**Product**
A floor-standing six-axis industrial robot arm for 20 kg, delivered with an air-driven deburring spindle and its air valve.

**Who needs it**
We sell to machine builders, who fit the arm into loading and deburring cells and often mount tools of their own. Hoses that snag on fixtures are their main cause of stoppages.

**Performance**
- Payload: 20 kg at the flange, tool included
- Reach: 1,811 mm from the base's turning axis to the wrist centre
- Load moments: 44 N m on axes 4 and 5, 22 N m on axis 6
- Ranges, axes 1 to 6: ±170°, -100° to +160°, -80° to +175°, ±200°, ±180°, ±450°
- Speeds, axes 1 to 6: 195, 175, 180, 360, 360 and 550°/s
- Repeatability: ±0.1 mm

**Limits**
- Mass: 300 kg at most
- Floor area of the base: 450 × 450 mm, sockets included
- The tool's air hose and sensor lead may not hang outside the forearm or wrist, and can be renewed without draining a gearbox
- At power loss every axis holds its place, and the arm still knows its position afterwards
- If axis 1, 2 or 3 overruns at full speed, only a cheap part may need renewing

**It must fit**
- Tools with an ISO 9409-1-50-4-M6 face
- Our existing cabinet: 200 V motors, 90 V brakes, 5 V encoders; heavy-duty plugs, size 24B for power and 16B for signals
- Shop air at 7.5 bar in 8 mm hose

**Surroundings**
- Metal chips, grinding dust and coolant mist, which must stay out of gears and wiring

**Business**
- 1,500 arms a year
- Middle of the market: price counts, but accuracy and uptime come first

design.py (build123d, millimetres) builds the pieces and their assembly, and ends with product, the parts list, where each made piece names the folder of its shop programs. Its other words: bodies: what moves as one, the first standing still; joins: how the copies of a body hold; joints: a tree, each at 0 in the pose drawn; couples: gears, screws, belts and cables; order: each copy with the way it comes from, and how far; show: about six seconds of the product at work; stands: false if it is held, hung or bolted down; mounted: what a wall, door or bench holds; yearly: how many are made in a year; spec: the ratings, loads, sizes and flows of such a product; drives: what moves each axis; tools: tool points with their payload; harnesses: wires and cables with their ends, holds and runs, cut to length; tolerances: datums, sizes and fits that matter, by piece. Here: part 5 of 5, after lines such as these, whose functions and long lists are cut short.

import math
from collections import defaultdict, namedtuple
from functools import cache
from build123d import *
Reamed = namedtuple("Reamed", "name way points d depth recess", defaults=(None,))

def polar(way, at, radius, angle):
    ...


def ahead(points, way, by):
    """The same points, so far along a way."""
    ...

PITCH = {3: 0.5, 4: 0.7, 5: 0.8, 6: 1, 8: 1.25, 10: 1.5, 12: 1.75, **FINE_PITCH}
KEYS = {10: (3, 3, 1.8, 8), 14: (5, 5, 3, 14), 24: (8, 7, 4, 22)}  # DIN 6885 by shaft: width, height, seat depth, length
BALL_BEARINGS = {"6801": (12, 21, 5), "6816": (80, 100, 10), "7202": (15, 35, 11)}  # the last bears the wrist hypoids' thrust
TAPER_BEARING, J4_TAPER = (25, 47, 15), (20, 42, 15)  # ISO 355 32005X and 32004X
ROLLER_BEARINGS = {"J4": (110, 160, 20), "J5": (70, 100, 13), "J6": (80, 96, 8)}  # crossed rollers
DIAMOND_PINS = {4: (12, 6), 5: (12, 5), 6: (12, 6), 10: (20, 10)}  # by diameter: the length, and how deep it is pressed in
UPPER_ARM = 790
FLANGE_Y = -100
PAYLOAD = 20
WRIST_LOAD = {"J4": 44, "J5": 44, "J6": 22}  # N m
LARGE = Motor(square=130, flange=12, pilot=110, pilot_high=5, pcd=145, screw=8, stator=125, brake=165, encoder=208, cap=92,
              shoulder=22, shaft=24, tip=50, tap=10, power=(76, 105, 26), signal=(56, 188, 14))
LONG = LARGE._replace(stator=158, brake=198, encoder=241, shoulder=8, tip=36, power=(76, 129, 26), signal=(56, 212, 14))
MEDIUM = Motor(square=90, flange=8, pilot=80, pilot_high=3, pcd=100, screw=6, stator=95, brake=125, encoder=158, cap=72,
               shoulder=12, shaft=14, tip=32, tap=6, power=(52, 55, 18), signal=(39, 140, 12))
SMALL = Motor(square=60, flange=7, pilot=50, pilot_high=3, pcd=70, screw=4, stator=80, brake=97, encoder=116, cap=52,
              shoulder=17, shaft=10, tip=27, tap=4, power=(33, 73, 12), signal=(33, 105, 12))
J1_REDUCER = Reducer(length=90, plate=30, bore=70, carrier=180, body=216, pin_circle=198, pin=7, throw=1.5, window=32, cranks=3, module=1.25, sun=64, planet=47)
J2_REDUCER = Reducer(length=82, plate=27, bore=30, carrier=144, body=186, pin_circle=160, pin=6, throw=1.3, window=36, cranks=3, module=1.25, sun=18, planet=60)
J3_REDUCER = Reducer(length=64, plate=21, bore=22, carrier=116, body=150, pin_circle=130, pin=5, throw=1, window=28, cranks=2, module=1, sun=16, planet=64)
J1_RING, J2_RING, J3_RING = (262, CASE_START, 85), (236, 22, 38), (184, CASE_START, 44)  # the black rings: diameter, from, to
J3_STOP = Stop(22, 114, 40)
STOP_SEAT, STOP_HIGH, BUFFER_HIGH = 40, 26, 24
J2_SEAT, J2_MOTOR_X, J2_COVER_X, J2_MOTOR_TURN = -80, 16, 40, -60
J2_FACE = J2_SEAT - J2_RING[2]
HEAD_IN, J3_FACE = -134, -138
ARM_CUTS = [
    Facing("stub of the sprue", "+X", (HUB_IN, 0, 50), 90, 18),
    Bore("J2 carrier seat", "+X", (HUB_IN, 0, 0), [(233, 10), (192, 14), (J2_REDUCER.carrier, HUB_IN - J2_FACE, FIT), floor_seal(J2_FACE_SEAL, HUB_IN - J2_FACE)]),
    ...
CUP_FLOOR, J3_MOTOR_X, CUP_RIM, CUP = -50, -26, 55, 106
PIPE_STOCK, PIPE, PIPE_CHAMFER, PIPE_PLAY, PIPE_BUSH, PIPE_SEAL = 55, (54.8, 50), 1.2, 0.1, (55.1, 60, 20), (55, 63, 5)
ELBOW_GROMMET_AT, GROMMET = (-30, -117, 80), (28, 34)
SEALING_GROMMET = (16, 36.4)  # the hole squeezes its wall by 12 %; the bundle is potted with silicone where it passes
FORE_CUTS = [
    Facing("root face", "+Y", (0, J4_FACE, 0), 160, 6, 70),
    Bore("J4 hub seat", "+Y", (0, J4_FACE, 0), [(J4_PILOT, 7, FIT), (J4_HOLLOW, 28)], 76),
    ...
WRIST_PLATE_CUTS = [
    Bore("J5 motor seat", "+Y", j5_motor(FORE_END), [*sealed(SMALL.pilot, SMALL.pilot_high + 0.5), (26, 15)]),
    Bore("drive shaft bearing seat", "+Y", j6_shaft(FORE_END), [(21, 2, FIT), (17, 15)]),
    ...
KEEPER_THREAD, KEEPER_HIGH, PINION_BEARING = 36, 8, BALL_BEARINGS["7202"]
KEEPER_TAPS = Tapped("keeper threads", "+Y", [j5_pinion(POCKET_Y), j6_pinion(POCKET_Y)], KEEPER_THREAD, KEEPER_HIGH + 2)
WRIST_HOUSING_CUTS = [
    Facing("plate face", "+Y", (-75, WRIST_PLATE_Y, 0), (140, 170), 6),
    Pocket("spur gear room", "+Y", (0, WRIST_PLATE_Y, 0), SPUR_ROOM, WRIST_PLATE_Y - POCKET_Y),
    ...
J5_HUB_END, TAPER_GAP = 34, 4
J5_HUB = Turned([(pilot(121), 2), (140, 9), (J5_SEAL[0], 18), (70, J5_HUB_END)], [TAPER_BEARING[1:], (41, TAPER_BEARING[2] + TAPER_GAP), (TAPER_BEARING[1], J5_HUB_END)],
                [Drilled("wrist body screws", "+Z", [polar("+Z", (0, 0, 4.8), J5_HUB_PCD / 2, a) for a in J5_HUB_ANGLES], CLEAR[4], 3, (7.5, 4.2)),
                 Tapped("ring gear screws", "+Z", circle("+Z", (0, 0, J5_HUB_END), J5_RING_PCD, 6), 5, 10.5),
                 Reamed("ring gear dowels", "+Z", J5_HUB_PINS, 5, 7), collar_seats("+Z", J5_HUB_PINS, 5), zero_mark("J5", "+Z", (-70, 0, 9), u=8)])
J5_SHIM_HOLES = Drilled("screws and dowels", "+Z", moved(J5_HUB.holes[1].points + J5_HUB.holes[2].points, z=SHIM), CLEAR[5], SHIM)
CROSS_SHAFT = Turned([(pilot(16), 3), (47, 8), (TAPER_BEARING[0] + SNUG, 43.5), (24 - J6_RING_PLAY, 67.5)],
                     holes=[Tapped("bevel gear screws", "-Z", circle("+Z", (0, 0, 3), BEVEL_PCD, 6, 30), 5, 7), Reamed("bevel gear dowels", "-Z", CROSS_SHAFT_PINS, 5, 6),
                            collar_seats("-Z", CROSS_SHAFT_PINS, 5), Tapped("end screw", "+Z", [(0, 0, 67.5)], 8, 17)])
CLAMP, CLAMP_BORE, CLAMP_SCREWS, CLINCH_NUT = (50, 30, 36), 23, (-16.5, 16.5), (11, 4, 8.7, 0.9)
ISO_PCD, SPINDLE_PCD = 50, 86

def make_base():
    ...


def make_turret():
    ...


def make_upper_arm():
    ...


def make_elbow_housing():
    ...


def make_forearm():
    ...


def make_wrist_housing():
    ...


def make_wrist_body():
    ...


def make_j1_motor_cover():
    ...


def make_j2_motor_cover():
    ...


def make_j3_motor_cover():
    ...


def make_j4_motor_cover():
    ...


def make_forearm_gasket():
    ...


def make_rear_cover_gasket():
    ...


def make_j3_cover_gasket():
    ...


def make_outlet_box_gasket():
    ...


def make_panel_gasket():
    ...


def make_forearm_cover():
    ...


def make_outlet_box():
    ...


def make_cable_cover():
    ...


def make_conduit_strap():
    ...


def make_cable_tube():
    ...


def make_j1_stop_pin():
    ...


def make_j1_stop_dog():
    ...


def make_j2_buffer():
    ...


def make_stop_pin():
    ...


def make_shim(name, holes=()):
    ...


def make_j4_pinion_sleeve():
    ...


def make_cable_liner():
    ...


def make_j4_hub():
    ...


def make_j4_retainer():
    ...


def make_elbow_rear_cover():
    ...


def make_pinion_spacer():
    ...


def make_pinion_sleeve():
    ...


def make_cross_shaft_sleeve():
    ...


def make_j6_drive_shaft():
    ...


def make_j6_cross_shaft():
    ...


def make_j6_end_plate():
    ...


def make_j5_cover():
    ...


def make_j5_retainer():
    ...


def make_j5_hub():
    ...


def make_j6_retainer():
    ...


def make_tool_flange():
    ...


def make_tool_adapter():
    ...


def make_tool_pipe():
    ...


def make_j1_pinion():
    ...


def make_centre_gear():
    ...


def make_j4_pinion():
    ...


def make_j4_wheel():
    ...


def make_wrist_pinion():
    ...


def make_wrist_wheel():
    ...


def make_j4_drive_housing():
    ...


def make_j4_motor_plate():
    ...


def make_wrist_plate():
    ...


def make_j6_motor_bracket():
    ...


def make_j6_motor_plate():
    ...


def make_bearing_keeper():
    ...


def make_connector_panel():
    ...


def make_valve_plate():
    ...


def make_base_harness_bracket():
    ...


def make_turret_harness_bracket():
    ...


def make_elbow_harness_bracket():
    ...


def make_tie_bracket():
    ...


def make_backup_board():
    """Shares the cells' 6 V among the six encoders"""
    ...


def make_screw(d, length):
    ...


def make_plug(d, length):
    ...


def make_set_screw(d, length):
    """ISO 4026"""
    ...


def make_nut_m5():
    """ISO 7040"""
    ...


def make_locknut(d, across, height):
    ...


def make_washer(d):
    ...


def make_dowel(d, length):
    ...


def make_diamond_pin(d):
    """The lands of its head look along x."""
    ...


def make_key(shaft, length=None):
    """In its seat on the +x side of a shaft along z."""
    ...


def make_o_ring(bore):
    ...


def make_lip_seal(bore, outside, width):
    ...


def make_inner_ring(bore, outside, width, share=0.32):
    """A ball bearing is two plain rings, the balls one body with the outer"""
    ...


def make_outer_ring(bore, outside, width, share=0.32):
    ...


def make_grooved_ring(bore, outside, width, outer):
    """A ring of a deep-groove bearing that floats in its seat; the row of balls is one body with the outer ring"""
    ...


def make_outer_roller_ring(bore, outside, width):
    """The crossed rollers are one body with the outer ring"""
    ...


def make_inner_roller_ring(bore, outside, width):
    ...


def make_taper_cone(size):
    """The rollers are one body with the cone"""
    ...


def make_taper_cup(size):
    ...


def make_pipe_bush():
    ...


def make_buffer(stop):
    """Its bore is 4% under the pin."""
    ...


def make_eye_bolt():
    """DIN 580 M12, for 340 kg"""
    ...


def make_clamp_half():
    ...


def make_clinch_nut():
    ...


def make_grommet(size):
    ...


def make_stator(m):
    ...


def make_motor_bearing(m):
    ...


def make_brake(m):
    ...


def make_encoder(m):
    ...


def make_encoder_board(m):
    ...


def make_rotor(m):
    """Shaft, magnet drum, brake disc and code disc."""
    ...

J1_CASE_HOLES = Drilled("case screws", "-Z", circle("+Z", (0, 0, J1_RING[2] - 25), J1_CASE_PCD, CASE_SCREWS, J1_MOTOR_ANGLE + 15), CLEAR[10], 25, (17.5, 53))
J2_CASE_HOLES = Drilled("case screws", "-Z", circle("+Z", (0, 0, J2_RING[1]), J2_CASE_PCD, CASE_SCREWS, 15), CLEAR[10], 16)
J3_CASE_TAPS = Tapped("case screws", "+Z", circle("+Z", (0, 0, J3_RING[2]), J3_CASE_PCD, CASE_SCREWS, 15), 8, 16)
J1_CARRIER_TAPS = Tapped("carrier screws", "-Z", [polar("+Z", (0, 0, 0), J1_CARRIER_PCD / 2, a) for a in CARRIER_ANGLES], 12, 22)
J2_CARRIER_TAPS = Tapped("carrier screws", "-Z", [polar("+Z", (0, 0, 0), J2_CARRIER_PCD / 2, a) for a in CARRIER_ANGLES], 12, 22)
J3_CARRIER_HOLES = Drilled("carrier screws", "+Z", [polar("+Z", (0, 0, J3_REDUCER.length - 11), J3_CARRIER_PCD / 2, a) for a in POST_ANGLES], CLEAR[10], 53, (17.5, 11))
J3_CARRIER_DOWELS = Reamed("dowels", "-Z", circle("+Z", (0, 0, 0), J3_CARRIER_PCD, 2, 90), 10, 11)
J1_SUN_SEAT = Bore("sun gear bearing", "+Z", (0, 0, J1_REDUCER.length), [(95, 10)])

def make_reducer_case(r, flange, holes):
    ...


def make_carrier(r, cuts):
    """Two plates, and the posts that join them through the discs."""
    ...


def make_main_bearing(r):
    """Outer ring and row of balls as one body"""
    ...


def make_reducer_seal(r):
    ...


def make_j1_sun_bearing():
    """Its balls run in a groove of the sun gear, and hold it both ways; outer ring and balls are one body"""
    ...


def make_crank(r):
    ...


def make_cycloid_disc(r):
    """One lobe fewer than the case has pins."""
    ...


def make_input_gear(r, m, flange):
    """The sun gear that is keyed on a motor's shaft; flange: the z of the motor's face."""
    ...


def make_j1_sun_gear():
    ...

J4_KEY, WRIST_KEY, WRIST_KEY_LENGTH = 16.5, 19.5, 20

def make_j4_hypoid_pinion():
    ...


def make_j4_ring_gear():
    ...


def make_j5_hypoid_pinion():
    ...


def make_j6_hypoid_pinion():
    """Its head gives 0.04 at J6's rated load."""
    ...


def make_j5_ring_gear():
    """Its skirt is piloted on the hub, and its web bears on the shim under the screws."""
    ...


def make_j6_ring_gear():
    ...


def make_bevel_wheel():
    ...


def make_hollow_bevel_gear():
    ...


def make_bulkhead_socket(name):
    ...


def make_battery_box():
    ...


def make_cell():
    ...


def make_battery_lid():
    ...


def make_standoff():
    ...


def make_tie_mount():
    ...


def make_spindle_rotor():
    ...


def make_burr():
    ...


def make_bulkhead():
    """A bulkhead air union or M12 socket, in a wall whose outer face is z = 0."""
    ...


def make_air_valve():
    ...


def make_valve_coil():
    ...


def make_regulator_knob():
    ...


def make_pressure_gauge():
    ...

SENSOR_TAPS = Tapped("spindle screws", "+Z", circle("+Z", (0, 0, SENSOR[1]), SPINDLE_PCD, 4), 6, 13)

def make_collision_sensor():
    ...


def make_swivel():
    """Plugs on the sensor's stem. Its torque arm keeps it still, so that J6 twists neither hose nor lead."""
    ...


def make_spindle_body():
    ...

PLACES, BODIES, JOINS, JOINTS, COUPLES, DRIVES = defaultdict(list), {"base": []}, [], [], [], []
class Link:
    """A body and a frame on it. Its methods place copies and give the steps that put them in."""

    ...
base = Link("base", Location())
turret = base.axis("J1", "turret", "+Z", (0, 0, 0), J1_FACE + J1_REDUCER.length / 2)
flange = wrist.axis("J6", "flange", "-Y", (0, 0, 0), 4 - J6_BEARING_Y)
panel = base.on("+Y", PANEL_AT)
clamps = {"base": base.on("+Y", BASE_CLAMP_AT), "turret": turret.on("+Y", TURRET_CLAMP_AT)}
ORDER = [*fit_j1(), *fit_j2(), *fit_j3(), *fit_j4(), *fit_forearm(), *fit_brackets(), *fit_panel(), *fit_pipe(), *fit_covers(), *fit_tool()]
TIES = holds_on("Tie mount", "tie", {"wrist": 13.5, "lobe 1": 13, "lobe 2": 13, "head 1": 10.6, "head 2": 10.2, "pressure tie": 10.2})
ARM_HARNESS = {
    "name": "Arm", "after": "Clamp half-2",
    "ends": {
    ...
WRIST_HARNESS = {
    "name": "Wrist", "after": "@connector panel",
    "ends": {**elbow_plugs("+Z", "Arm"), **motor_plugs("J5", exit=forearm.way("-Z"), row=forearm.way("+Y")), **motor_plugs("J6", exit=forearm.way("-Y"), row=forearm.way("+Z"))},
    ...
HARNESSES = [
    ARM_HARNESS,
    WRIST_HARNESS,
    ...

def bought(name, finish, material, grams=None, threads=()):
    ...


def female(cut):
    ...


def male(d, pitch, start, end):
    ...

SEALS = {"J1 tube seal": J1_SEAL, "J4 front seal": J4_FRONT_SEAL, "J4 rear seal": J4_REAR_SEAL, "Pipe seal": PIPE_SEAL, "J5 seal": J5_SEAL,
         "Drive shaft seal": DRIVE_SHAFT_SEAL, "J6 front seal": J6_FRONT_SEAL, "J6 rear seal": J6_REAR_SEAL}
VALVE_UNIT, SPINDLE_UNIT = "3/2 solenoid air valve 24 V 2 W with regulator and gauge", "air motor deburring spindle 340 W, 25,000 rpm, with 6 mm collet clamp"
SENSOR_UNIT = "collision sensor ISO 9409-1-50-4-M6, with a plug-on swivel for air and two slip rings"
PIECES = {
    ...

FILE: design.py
    **{f"Key {w}": bought(f"parallel key DIN 6885 A {w} x {h} x {length}", "steel", "steel") for w, h, _, length in KEYS.values()},
    "Wheel key": bought(f"parallel key DIN 6885 A 3 x 3 x {WRIST_KEY_LENGTH}", "steel", "steel"),
    **{f"Washer M{d}": bought(f"wide washer ISO 7093 M{d}", "steel", "steel") for d in (4, 6, 10)},
    "Washer M12": {"bought": "ISO7089 M12", "finish": "blackened steel"},
    **{f"Plug M{d}": bought(f"collar screw plug M{d}x{PITCH[d]} with a seal under its collar", "blackened steel", "steel", threads=male(d, PITCH[d], 0, -8)) for d in (8, 10, 14)},
    **{f"Locknut M{d}": bought(f"self-locking all-metal bearing nut M{d}x{pitch}", "steel", "steel", threads=[male(d, pitch, 0, high)[0] | {"male": False}]) for d, pitch, high in ((12, 1, 6), (8, 1, 5))},
    **{f"Diamond pin {d}": bought(f"diamond locating pin {d} x {length} with a collar, hardened and ground, shank s6, head f7", "steel", "steel") for d, (length, _) in DIAMOND_PINS.items()},
    "Set screw M8x8": {"bought": "ISO4026 M8x8", "finish": "blackened steel"},
    "Nut M5": {"bought": "ISO7040 M5"},
    "Bulkhead nut": {"bought": "ISO4035 M12x1"},
    "Standoff": {"bought": "STANDOFF M3x8"},
    "J3 buffer": bought(f"urethane buffer sleeve {0.96 * J3_STOP.d:.1f} x {J3_STOP.buffer} x {BUFFER_HIGH}, 90 Shore A", "#d8c860 plastic", "TPU"),
    "Pipe bush": bought("dry polymer plain bush ISO 3547, 55 x 60 x 20", "grey plastic", "acetal (POM)"),
    "Eye bolt": bought("eye bolt DIN 580 M12", "blackened steel", "steel", 180, male(12, 1.75, 0, -20.5)),
    "Grommet": bought("cable grommet 28 x 34", "black rubber", "rubber NBR"),
    "Sealing grommet": bought("split sealing grommet {} x {}".format(*SEALING_GROMMET), "black rubber", "rubber NBR"),
    "Clamp half": bought(f"half of a block clamp DIN 3015-1, group 3, bore {CLAMP_BORE}, with rounded edges for hose and cable", "black plastic", "PP"),
    "Clinch nut M6": {"bought": "CLINCH M6"},
    "Tie mount": bought("screw-on cable tie mount", "black plastic", "PA6"),
    "Power socket": bought("heavy-duty modular bulkhead socket 24B: 6 crimp contacts 690 V 40 A, 12 of 500 V 16 A, 12 of 250 V 10 A, and a leading earth contact", "grey paint", "aluminium", 450),
    "Signal socket": bought("heavy-duty bulkhead socket 16B, 40 crimp contacts 50 V 5 A, coded", "grey paint", "aluminium", 310),
    "Battery box": bought("panel battery box for four C cells, 6 V, with leads", "black plastic", "ABS", 70),
    "Battery lid": bought("lid with contacts for the battery box", "black plastic", "ABS", 20),
    "Cell": bought("alkaline cell LR14 1.5 V", "steel", "steel", 68),
    "Air union": bought("bulkhead push-on union for 8x6 hose, M12x1", "chrome", "brass", 20, male(12, 1, 0, -14)),
    "Tool signal socket": bought("M12 panel socket, 4 pins, with leads", "chrome", "brass", 18, male(12, 1, 0, -14)),
    "Air valve": bought(VALVE_UNIT, "#8e8e92 paint", "aluminium", 520),
    "Valve coil": bought(VALVE_UNIT, "black plastic", "PA6", 160),
    "Regulator knob": bought(VALVE_UNIT, "black plastic", "PA6", 30),
    "Pressure gauge": bought(VALVE_UNIT, "black plastic", "ABS", 50),
    "Swivel": bought(SENSOR_UNIT, "steel", "steel", 95),
    "Collision sensor": bought(SENSOR_UNIT, "#b4b0a4 paint", "aluminium", 1500, female(SENSOR_TAPS)),
    "Spindle body": bought(SPINDLE_UNIT, "#26242a paint", "aluminium", 1500),
    "Spindle rotor": bought(SPINDLE_UNIT, "steel", "steel", 190),
    "Burr": bought("carbide burr 12 x 16, 6 mm shank", "steel", "steel", 17),
}
PIECES["Bearing keeper"]["threads"] = male(KEEPER_THREAD, PITCH[KEEPER_THREAD], 0, KEEPER_HIGH)
PIECES["Wrist housing"]["threads"] = female(KEEPER_TAPS)


def pin_holes(cuts, zone, register=None):
    """A piece's reamed holes lie within zone of their places. The datums are their face, and the pilot on which the point register lies, or else the first hole."""
    holes = next(cut for cut in cuts if isinstance(cut, Reamed))
    inside = ahead(holes.points, holes.way, -holes.depth / 2)
    return {"general": "ISO 2768-mK", "datums": [polar(holes.way, holes.points[0], holes.d / 2 + 2, 90), register or inside[0]],
            "features": [{"at": at, "position": zone} for at in inside]}

TOLERANCES = {
    "Upper arm": pin_holes(ARM_CUTS, 0.04, (J3_FACE + 2, J3_REDUCER.carrier / 2, UPPER_ARM)),
    "J5 hub": pin_holes(J5_HUB.holes, 0.02, (J5_HUB.outside[-1][0] / 2, 0, J5_HUB_END - 2)),
    "J6 cross shaft": pin_holes(CROSS_SHAFT.holes, 0.02, (CROSS_SHAFT.outside[0][0] / 2, 0, 1.5)),
    **{name: pin_holes(cuts, 0.02) for name, cuts in (("Forearm", FORE_CUTS), ("Wrist plate", WRIST_PLATE_CUTS), ("Wrist housing", WRIST_HOUSING_CUTS))},
}

if __name__ == "__main__":
    assembly = Compound(children=[
        PLACES["J1 reducer case"][0] * make_reducer_case(J1_REDUCER, J1_RING, J1_CASE_HOLES),  # J1 reducer case-1
        PLACES["J1 reducer carrier"][0] * make_carrier(J1_REDUCER, [J1_CARRIER_TAPS, J1_SUN_SEAT]),  # J1 reducer carrier-1
        PLACES["J1 reducer seal"][0] * make_reducer_seal(J1_REDUCER),  # J1 reducer seal-1
        *[place * make_main_bearing(J1_REDUCER) for place in PLACES["J1 main bearing"]],  # J1 main bearing
        *[place * make_cycloid_disc(J1_REDUCER) for place in PLACES["J1 cycloid disc"]],  # J1 cycloid disc
        *[place * make_crank(J1_REDUCER) for place in PLACES["J1 crank"]],  # J1 crank
        PLACES["Base"][0] * make_base(),  # Base-1
        PLACES["Turret"][0] * make_turret(),  # Turret-1
        PLACES["J1 tube seal"][0] * make_lip_seal(*SEALS["J1 tube seal"]),  # J1 tube seal-1
        PLACES["J1 sun bearing"][0] * make_j1_sun_bearing(),  # J1 sun bearing-1
        PLACES["J1 sun gear"][0] * make_j1_sun_gear(),  # J1 sun gear-1
        PLACES["Centre gear"][0] * make_centre_gear(),  # Centre gear-1
        *[place * make_stop_pin() for place in PLACES["Stop pin"]],  # Stop pin
        PLACES["J1 stop pin"][0] * make_j1_stop_pin(),  # J1 stop pin-1
        PLACES["Set screw M8x8"][0] * make_set_screw(8, 8),  # Set screw M8x8-1
        PLACES["J1 stop dog"][0] * make_j1_stop_dog(),  # J1 stop dog-1
        *[place * make_j2_buffer() for place in PLACES["J2 buffer"]],  # J2 buffer
        PLACES["J3 buffer"][0] * make_buffer(J3_STOP),  # J3 buffer-1
        PLACES["Cable tube"][0] * make_cable_tube(),  # Cable tube-1
        PLACES["Base harness bracket"][0] * make_base_harness_bracket(),  # Base harness bracket-1
        PLACES["Large motor stator"][0] * make_stator(LARGE),  # Large motor stator-1
        PLACES["Large motor brake"][0] * make_brake(LARGE),  # Large motor brake-1
        PLACES["Large motor encoder"][0] * make_encoder(LARGE),  # Large motor encoder-1
        PLACES["Large motor encoder board"][0] * make_encoder_board(LARGE),  # Large motor encoder board-1
        *[place * make_motor_bearing(LARGE) for place in PLACES["Large motor bearing"]],  # Large motor bearing
        PLACES["Large motor rotor"][0] * make_rotor(LARGE),  # Large motor rotor-1
        PLACES["J1 pinion"][0] * make_j1_pinion(),  # J1 pinion-1
        PLACES["J2 reducer case"][0] * make_reducer_case(J2_REDUCER, J2_RING, J2_CASE_HOLES),  # J2 reducer case-1
        PLACES["J2 reducer carrier"][0] * make_carrier(J2_REDUCER, [J2_CARRIER_TAPS]),  # J2 reducer carrier-1
        PLACES["J2 reducer seal"][0] * make_reducer_seal(J2_REDUCER),  # J2 reducer seal-1
        *[place * make_main_bearing(J2_REDUCER) for place in PLACES["J2 main bearing"]],  # J2 main bearing
        *[place * make_cycloid_disc(J2_REDUCER) for place in PLACES["J2 cycloid disc"]],  # J2 cycloid disc
        *[place * make_crank(J2_REDUCER) for place in PLACES["J2 crank"]],  # J2 crank
        PLACES["Upper arm"][0] * make_upper_arm(),  # Upper arm-1
        PLACES["Long motor stator"][0] * make_stator(LONG),  # Long motor stator-1
        PLACES["Long motor brake"][0] * make_brake(LONG),  # Long motor brake-1
        PLACES["Long motor encoder"][0] * make_encoder(LONG),  # Long motor encoder-1
        PLACES["Long motor encoder board"][0] * make_encoder_board(LONG),  # Long motor encoder board-1
        *[place * make_motor_bearing(LONG) for place in PLACES["Long motor bearing"]],  # Long motor bearing
        PLACES["Long motor rotor"][0] * make_rotor(LONG),  # Long motor rotor-1
        PLACES["J2 input gear"][0] * make_input_gear(J2_REDUCER, LONG, J2_MOTOR_X - J2_FACE),  # J2 input gear-1
        PLACES["J3 reducer case"][0] * make_reducer_case(J3_REDUCER, J3_RING, J3_CASE_TAPS),  # J3 reducer case-1
        PLACES["J3 reducer carrier"][0] * make_carrier(J3_REDUCER, [J3_CARRIER_HOLES, J3_CARRIER_DOWELS]),  # J3 reducer carrier-1
        PLACES["J3 reducer seal"][0] * make_reducer_seal(J3_REDUCER),  # J3 reducer seal-1
        *[place * make_main_bearing(J3_REDUCER) for place in PLACES["J3 main bearing"]],  # J3 main bearing
        *[place * make_cycloid_disc(J3_REDUCER) for place in PLACES["J3 cycloid disc"]],  # J3 cycloid disc
        *[place * make_crank(J3_REDUCER) for place in PLACES["J3 crank"]],  # J3 crank
        PLACES["Elbow housing"][0] * make_elbow_housing(),  # Elbow housing-1
        *[place * make_stator(MEDIUM) for place in PLACES["Medium motor stator"]],  # Medium motor stator
        *[place * make_brake(MEDIUM) for place in PLACES["Medium motor brake"]],  # Medium motor brake
        *[place * make_encoder(MEDIUM) for place in PLACES["Medium motor encoder"]],  # Medium motor encoder
        *[place * make_encoder_board(MEDIUM) for place in PLACES["Medium motor encoder board"]],  # Medium motor encoder board
        *[place * make_motor_bearing(MEDIUM) for place in PLACES["Medium motor bearing"]],  # Medium motor bearing
        *[place * make_rotor(MEDIUM) for place in PLACES["Medium motor rotor"]],  # Medium motor rotor
        PLACES["J3 input gear"][0] * make_input_gear(J3_REDUCER, MEDIUM, J3_MOTOR_X - J3_FACE),  # J3 input gear-1
        PLACES["J4 rear seal"][0] * make_lip_seal(*SEALS["J4 rear seal"]),  # J4 rear seal-1
        PLACES["J4 drive housing"][0] * make_j4_drive_housing(),  # J4 drive housing-1
        PLACES["J4 hypoid pinion"][0] * make_j4_hypoid_pinion(),  # J4 hypoid pinion-1
        PLACES["J4 wheel"][0] * make_j4_wheel(),  # J4 wheel-1
        PLACES["J4 motor plate"][0] * make_j4_motor_plate(),  # J4 motor plate-1
        PLACES["J4 pinion"][0] * make_j4_pinion(),  # J4 pinion-1
        PLACES["J4 hub"][0] * make_j4_hub(),  # J4 hub-1
        PLACES["J4 ring gear"][0] * make_j4_ring_gear(),  # J4 ring gear-1
        PLACES["J4 retainer"][0] * make_j4_retainer(),  # J4 retainer-1
        PLACES["J4 front seal"][0] * make_lip_seal(*SEALS["J4 front seal"]),  # J4 front seal-1
        PLACES["Forearm"][0] * make_forearm(),  # Forearm-1
        PLACES["Wrist housing"][0] * make_wrist_housing(),  # Wrist housing-1
        PLACES["J5 retainer"][0] * make_j5_retainer(),  # J5 retainer-1
        PLACES["J5 seal"][0] * make_lip_seal(*SEALS["J5 seal"]),  # J5 seal-1
        PLACES["Wrist body"][0] * make_wrist_body(),  # Wrist body-1
        PLACES["J6 rear seal"][0] * make_lip_seal(*SEALS["J6 rear seal"]),  # J6 rear seal-1
        PLACES["Hollow bevel gear"][0] * make_hollow_bevel_gear(),  # Hollow bevel gear-1
        PLACES["J6 retainer"][0] * make_j6_retainer(),  # J6 retainer-1
        PLACES["J6 front seal"][0] * make_lip_seal(*SEALS["J6 front seal"]),  # J6 front seal-1
        PLACES["Tool flange"][0] * make_tool_flange(),  # Tool flange-1
        PLACES["J5 hub"][0] * make_j5_hub(),  # J5 hub-1
        PLACES["J6 cross shaft"][0] * make_j6_cross_shaft(),  # J6 cross shaft-1
        PLACES["Bevel wheel"][0] * make_bevel_wheel(),  # Bevel wheel-1
        PLACES["J5 ring gear"][0] * make_j5_ring_gear(),  # J5 ring gear-1
        PLACES["J5 hypoid pinion"][0] * make_j5_hypoid_pinion(),  # J5 hypoid pinion-1
        *[place * make_pinion_spacer() for place in PLACES["Pinion spacer"]],  # Pinion spacer
        PLACES["J6 hypoid pinion"][0] * make_j6_hypoid_pinion(),  # J6 hypoid pinion-1
        *[place * make_bearing_keeper() for place in PLACES["Bearing keeper"]],  # Bearing keeper
        *[place * make_pinion_sleeve() for place in PLACES["Pinion sleeve"]],  # Pinion sleeve
        PLACES["J4 pinion sleeve"][0] * make_j4_pinion_sleeve(),  # J4 pinion sleeve-1
        PLACES["Cross shaft sleeve"][0] * make_cross_shaft_sleeve(),  # Cross shaft sleeve-1
        PLACES["J4 pinion shim"][0] * make_shim("J4 pinion shim"),  # J4 pinion shim-1
        PLACES["J4 ring shim"][0] * make_shim("J4 ring shim"),  # J4 ring shim-1
        PLACES["J5 ring shim"][0] * make_shim("J5 ring shim", [J5_SHIM_HOLES]),  # J5 ring shim-1
        PLACES["J5 bearing shim"][0] * make_shim("J5 bearing shim"),  # J5 bearing shim-1
        PLACES["Bevel shim"][0] * make_shim("Bevel shim"),  # Bevel shim-1
        *[place * make_shim("Wrist pinion shim") for place in PLACES["Wrist pinion shim"]],  # Wrist pinion shim
        *[place * make_shim("Cross shaft shim") for place in PLACES["Cross shaft shim"]],  # Cross shaft shim
        *[place * make_wrist_wheel() for place in PLACES["Wrist wheel"]],  # Wrist wheel
        PLACES["J6 ring gear"][0] * make_j6_ring_gear(),  # J6 ring gear-1
        PLACES["J6 end plate"][0] * make_j6_end_plate(),  # J6 end plate-1
        PLACES["J5 cover"][0] * make_j5_cover(),  # J5 cover-1
        PLACES["Wrist plate"][0] * make_wrist_plate(),  # Wrist plate-1
        *[place * make_stator(SMALL) for place in PLACES["Small motor stator"]],  # Small motor stator
        *[place * make_brake(SMALL) for place in PLACES["Small motor brake"]],  # Small motor brake
        *[place * make_encoder(SMALL) for place in PLACES["Small motor encoder"]],  # Small motor encoder
        *[place * make_encoder_board(SMALL) for place in PLACES["Small motor encoder board"]],  # Small motor encoder board
        *[place * make_motor_bearing(SMALL) for place in PLACES["Small motor bearing"]],  # Small motor bearing
        *[place * make_rotor(SMALL) for place in PLACES["Small motor rotor"]],  # Small motor rotor
        *[place * make_wrist_pinion() for place in PLACES["Wrist pinion"]],  # Wrist pinion
        PLACES["J6 motor bracket"][0] * make_j6_motor_bracket(),  # J6 motor bracket-1
        PLACES["J6 drive shaft"][0] * make_j6_drive_shaft(),  # J6 drive shaft-1
        PLACES["Drive shaft seal"][0] * make_lip_seal(*SEALS["Drive shaft seal"]),  # Drive shaft seal-1
        PLACES["J6 motor plate"][0] * make_j6_motor_plate(),  # J6 motor plate-1
        *[place * make_tie_mount() for place in PLACES["Tie mount"]],  # Tie mount
        PLACES["Eye bolt"][0] * make_eye_bolt(),  # Eye bolt-1
        PLACES["Turret harness bracket"][0] * make_turret_harness_bracket(),  # Turret harness bracket-1
        PLACES["Grommet"][0] * make_grommet(GROMMET),  # Grommet-1
        PLACES["Sealing grommet"][0] * make_grommet(SEALING_GROMMET),  # Sealing grommet-1
        *[place * make_clamp_half() for place in PLACES["Clamp half"]],  # Clamp half
        *[place * make_clinch_nut() for place in PLACES["Clinch nut M6"]],  # Clinch nut M6
        PLACES["Elbow harness bracket"][0] * make_elbow_harness_bracket(),  # Elbow harness bracket-1
        PLACES["Connector panel"][0] * make_connector_panel(),  # Connector panel-1
        PLACES["Panel gasket"][0] * make_panel_gasket(),  # Panel gasket-1
        *[place * make_standoff() for place in PLACES["Standoff"]],  # Standoff
        PLACES["Backup board"][0] * make_backup_board(),  # Backup board-1
        PLACES["Power socket"][0] * make_bulkhead_socket("power"),  # Power socket-1
        PLACES["Signal socket"][0] * make_bulkhead_socket("signal"),  # Signal socket-1
        PLACES["Battery box"][0] * make_battery_box(),  # Battery box-1
        *[place * make_cell() for place in PLACES["Cell"]],  # Cell
        PLACES["Battery lid"][0] * make_battery_lid(),  # Battery lid-1
        *[place * make_bulkhead() for place in PLACES["Air union"]],  # Air union
        *[place * make_locknut(12, 18, 6) for place in PLACES["Bulkhead nut"]],  # Bulkhead nut
        *[place * make_nut_m5() for place in PLACES["Nut M5"]],  # Nut M5
        PLACES["Tool pipe"][0] * make_tool_pipe(),  # Tool pipe-1
        PLACES["Pipe bush"][0] * make_pipe_bush(),  # Pipe bush-1
        PLACES["Cable liner"][0] * make_cable_liner(),  # Cable liner-1
        PLACES["Elbow rear cover"][0] * make_elbow_rear_cover(),  # Elbow rear cover-1
        PLACES["Pipe seal"][0] * make_lip_seal(PIPE[0], *PIPE_SEAL[1:]),  # Pipe seal-1
        *[place * make_tie_bracket() for place in PLACES["Tie bracket"]],  # Tie bracket
        *[place * make_conduit_strap() for place in PLACES["Conduit strap"]],  # Conduit strap
        PLACES["Cable cover"][0] * make_cable_cover(),  # Cable cover-1
        PLACES["J1 motor cover"][0] * make_j1_motor_cover(),  # J1 motor cover-1
        PLACES["J2 motor cover"][0] * make_j2_motor_cover(),  # J2 motor cover-1
        PLACES["J3 motor cover"][0] * make_j3_motor_cover(),  # J3 motor cover-1
        PLACES["J4 motor cover"][0] * make_j4_motor_cover(),  # J4 motor cover-1
        PLACES["Forearm gasket"][0] * make_forearm_gasket(),  # Forearm gasket-1
        PLACES["Rear cover gasket"][0] * make_rear_cover_gasket(),  # Rear cover gasket-1
        PLACES["J3 cover gasket"][0] * make_j3_cover_gasket(),  # J3 cover gasket-1
        PLACES["Outlet box gasket"][0] * make_outlet_box_gasket(),  # Outlet box gasket-1
        PLACES["Forearm cover"][0] * make_forearm_cover(),  # Forearm cover-1
        PLACES["Outlet box"][0] * make_outlet_box(),  # Outlet box-1
        PLACES["Tool signal socket"][0] * make_bulkhead(),  # Tool signal socket-1
        PLACES["Valve plate"][0] * make_valve_plate(),  # Valve plate-1
        PLACES["Air valve"][0] * make_air_valve(),  # Air valve-1
        PLACES["Valve coil"][0] * make_valve_coil(),  # Valve coil-1
        PLACES["Regulator knob"][0] * make_regulator_knob(),  # Regulator knob-1
        PLACES["Pressure gauge"][0] * make_pressure_gauge(),  # Pressure gauge-1
        PLACES["Tool adapter"][0] * make_tool_adapter(),  # Tool adapter-1
        PLACES["Collision sensor"][0] * make_collision_sensor(),  # Collision sensor-1
        PLACES["Swivel"][0] * make_swivel(),  # Swivel-1
        PLACES["Spindle body"][0] * make_spindle_body(),  # Spindle body-1
        PLACES["Spindle rotor"][0] * make_spindle_rotor(),  # Spindle rotor-1
        PLACES["Burr"][0] * make_burr(),  # Burr-1
        *[place * make_inner_ring(*BALL_BEARINGS["6801"]) for place in PLACES["Bearing 6801 inner"]],  # Bearing 6801 inner
        *[place * make_outer_ring(*BALL_BEARINGS["6801"]) for place in PLACES["Bearing 6801 outer"]],  # Bearing 6801 outer
        *[place * make_taper_cone(TAPER_BEARING) for place in PLACES["Bearing 32005 inner"]],  # Bearing 32005 inner
        *[place * make_taper_cup(TAPER_BEARING) for place in PLACES["Bearing 32005 outer"]],  # Bearing 32005 outer
        PLACES["Bearing 6816 inner"][0] * make_grooved_ring(*BALL_BEARINGS["6816"], outer=False),  # Bearing 6816 inner-1
        PLACES["Bearing 6816 outer"][0] * make_grooved_ring(*BALL_BEARINGS["6816"], outer=True),  # Bearing 6816 outer-1
        *[place * make_taper_cone(J4_TAPER) for place in PLACES["Bearing 32004 inner"]],  # Bearing 32004 inner
        *[place * make_taper_cup(J4_TAPER) for place in PLACES["Bearing 32004 outer"]],  # Bearing 32004 outer
        *[place * make_inner_ring(*BALL_BEARINGS["7202"]) for place in PLACES["Bearing 7202 inner"]],  # Bearing 7202 inner
        *[place * make_outer_ring(*BALL_BEARINGS["7202"]) for place in PLACES["Bearing 7202 outer"]],  # Bearing 7202 outer
        PLACES["Bearing J4 inner"][0] * make_inner_roller_ring(*ROLLER_BEARINGS["J4"]),  # Bearing J4 inner-1
        PLACES["Bearing J4 outer"][0] * make_outer_roller_ring(*ROLLER_BEARINGS["J4"]),  # Bearing J4 outer-1
        PLACES["Bearing J5 inner"][0] * make_inner_roller_ring(*ROLLER_BEARINGS["J5"]),  # Bearing J5 inner-1
        PLACES["Bearing J5 outer"][0] * make_outer_roller_ring(*ROLLER_BEARINGS["J5"]),  # Bearing J5 outer-1
        PLACES["Bearing J6 inner"][0] * make_inner_roller_ring(*ROLLER_BEARINGS["J6"]),  # Bearing J6 inner-1
        PLACES["Bearing J6 outer"][0] * make_outer_roller_ring(*ROLLER_BEARINGS["J6"]),  # Bearing J6 outer-1
        *[place * make_dowel(4, 12) for place in PLACES["Dowel 4x12"]],  # Dowel 4x12
        *[place * make_dowel(5, 30) for place in PLACES["Dowel 5x30"]],  # Dowel 5x30
        *[place * make_diamond_pin(4) for place in PLACES["Diamond pin 4"]],  # Diamond pin 4
        *[place * make_diamond_pin(5) for place in PLACES["Diamond pin 5"]],  # Diamond pin 5
        PLACES["Diamond pin 6"][0] * make_diamond_pin(6),  # Diamond pin 6-1
        *[place * make_diamond_pin(10) for place in PLACES["Diamond pin 10"]],  # Diamond pin 10
        *[place * make_key(10) for place in PLACES["Key 3"]],  # Key 3
        *[place * make_key(10, WRIST_KEY_LENGTH) for place in PLACES["Wheel key"]],  # Wheel key
        *[place * make_key(14) for place in PLACES["Key 5"]],  # Key 5
        *[place * make_key(24) for place in PLACES["Key 8"]],  # Key 8
        *[place * make_locknut(8, 13, 5) for place in PLACES["Locknut M8"]],  # Locknut M8
        PLACES["Locknut M12"][0] * make_locknut(12, 18, 6),  # Locknut M12-1
        *[place * make_o_ring(50) for place in PLACES["O ring 50"]],  # O ring 50
        PLACES["O ring 52"][0] * make_o_ring(52),  # O ring 52-1
        PLACES["O ring 66"][0] * make_o_ring(66),  # O ring 66-1
        *[place * make_o_ring(80) for place in PLACES["O ring 80"]],  # O ring 80
        PLACES["O ring 96"][0] * make_o_ring(96),  # O ring 96-1
        PLACES["O ring 100"][0] * make_o_ring(100),  # O ring 100-1
        *[place * make_o_ring(110) for place in PLACES["O ring 110"]],  # O ring 110
        PLACES["O ring 150"][0] * make_o_ring(150),  # O ring 150-1
        PLACES["O ring 160"][0] * make_o_ring(160),  # O ring 160-1
        PLACES["O ring 186"][0] * make_o_ring(186),  # O ring 186-1
        PLACES["O ring 216"][0] * make_o_ring(216),  # O ring 216-1
        *[place * make_plug(8, 8) for place in PLACES["Plug M8"]],  # Plug M8
        *[place * make_plug(10, 8) for place in PLACES["Plug M10"]],  # Plug M10
        PLACES["Plug M14"][0] * make_plug(14, 8),  # Plug M14-1
        *[place * make_screw(3, 6) for place in PLACES["Screw M3x6"]],  # Screw M3x6
        *[place * make_screw(3, 12) for place in PLACES["Screw M3x12"]],  # Screw M3x12
        *[place * make_screw(4, 8) for place in PLACES["Screw M4x8"]],  # Screw M4x8
        *[place * make_screw(4, 10) for place in PLACES["Screw M4x10"]],  # Screw M4x10
        *[place * make_screw(4, 12) for place in PLACES["Screw M4x12"]],  # Screw M4x12
        *[place * make_screw(4, 14) for place in PLACES["Screw M4x14"]],  # Screw M4x14
        *[place * make_screw(4, 25) for place in PLACES["Screw M4x25"]],  # Screw M4x25
        *[place * make_screw(4, 35) for place in PLACES["Screw M4x35"]],  # Screw M4x35
        PLACES["Screw M5x8"][0] * make_screw(5, 8),  # Screw M5x8-1
        *[place * make_screw(5, 10) for place in PLACES["Screw M5x10"]],  # Screw M5x10
        *[place * make_screw(5, 12) for place in PLACES["Screw M5x12"]],  # Screw M5x12
        *[place * make_screw(5, 16) for place in PLACES["Screw M5x16"]],  # Screw M5x16
        *[place * make_screw(5, 20) for place in PLACES["Screw M5x20"]],  # Screw M5x20
        *[place * make_screw(6, 12) for place in PLACES["Screw M6x12"]],  # Screw M6x12
        *[place * make_screw(6, 16) for place in PLACES["Screw M6x16"]],  # Screw M6x16
        *[place * make_screw(6, 20) for place in PLACES["Screw M6x20"]],  # Screw M6x20
        PLACES["Screw M6x25"][0] * make_screw(6, 25),  # Screw M6x25-1
        *[place * make_screw(6, 30) for place in PLACES["Screw M6x30"]],  # Screw M6x30
        *[place * make_screw(6, 40) for place in PLACES["Screw M6x40"]],  # Screw M6x40
        *[place * make_screw(6, 60) for place in PLACES["Screw M6x60"]],  # Screw M6x60
        *[place * make_screw(6, 70) for place in PLACES["Screw M6x70"]],  # Screw M6x70
        *[place * make_screw(6, 100) for place in PLACES["Screw M6x100"]],  # Screw M6x100
        PLACES["Screw M8x20"][0] * make_screw(8, 20),  # Screw M8x20-1
        *[place * make_screw(8, 25) for place in PLACES["Screw M8x25"]],  # Screw M8x25
        *[place * make_screw(8, 55) for place in PLACES["Screw M8x55"]],  # Screw M8x55
        *[place * make_screw(8, 70) for place in PLACES["Screw M8x70"]],  # Screw M8x70
        PLACES["Screw M10x20"][0] * make_screw(10, 20),  # Screw M10x20-1
        PLACES["Screw M10x30"][0] * make_screw(10, 30),  # Screw M10x30-1
        *[place * make_screw(10, 35) for place in PLACES["Screw M10x35"]],  # Screw M10x35
        *[place * make_screw(10, 40) for place in PLACES["Screw M10x40"]],  # Screw M10x40
        *[place * make_screw(10, 70) for place in PLACES["Screw M10x70"]],  # Screw M10x70
        *[place * make_screw(12, 35) for place in PLACES["Screw M12x35"]],  # Screw M12x35
        *[place * make_screw(12, 45) for place in PLACES["Screw M12x45"]],  # Screw M12x45
        *[place * make_washer(4) for place in PLACES["Washer M4"]],  # Washer M4
        PLACES["Washer M6"][0] * make_washer(6),  # Washer M6-1
        PLACES["Washer M10"][0] * make_washer(10),  # Washer M10-1
        *[place * make_washer(12) for place in PLACES["Washer M12"]],  # Washer M12
    ])

product = {
    "name": "Six-axis hollow-wrist robot arm, 20 kg",
    "yearly": 1500,
    "pieces": PIECES,
    "bodies": BODIES,
    "joins": JOINS,
    "joints": JOINTS,
    "couples": COUPLES,
    "drives": DRIVES,
    "tools": [{"on": "Tool flange-1", "at": flange.point(0, FLANGE_Y, 0), "payload_kg": PAYLOAD}],
    "harnesses": HARNESSES,
    "order": ORDER,
    "tolerances": TOLERANCES,
    "show": [
        {"move": {"J1": -45, "J2": 15, "J3": 75, "J5": -45}, "seconds": 1.2},
        {"move": {"J2": 40, "J3": 82, "J5": -36, "spindle": 720}, "seconds": 0.7},
        {"move": {"J1": 35, "J6": 80, "spindle": 2880}, "seconds": 1.5, "steady": True},
        {"move": {"J1": 55, "J2": 25, "J3": 95, "J4": 90, "J5": 100, "J6": -380, "spindle": 4320}, "seconds": 1.4},
        {"move": {"J1": 0, "J2": 0, "J3": 0, "J4": 0, "J5": 0, "J6": 0}, "seconds": 1.5},
    ],
    "stands": False,
    "mounted": ["Base-1"],
    "spec": {
        "grams": 255000,
        "loads": [{"on": "Tool flange-1", "newtons": round(9.81 * PAYLOAD), "way": [0, 0, -1], "at": flange.point(0, FLANGE_Y, 0)},
                  *({"joint": axis, "newton_metres": torque} for axis, torque in WRIST_LOAD.items())],
        "flows": [{"of": "air", "bar": 7.5, "in": Link("", place).point(0, 0, 11), "out": Link("", place).point(0, 0, -13), "bore": 4.5} for place in PLACES["Air union"]],
        "mates": [["Tool adapter-1", f"PCD {ISO_PCD}"]],
    },
}
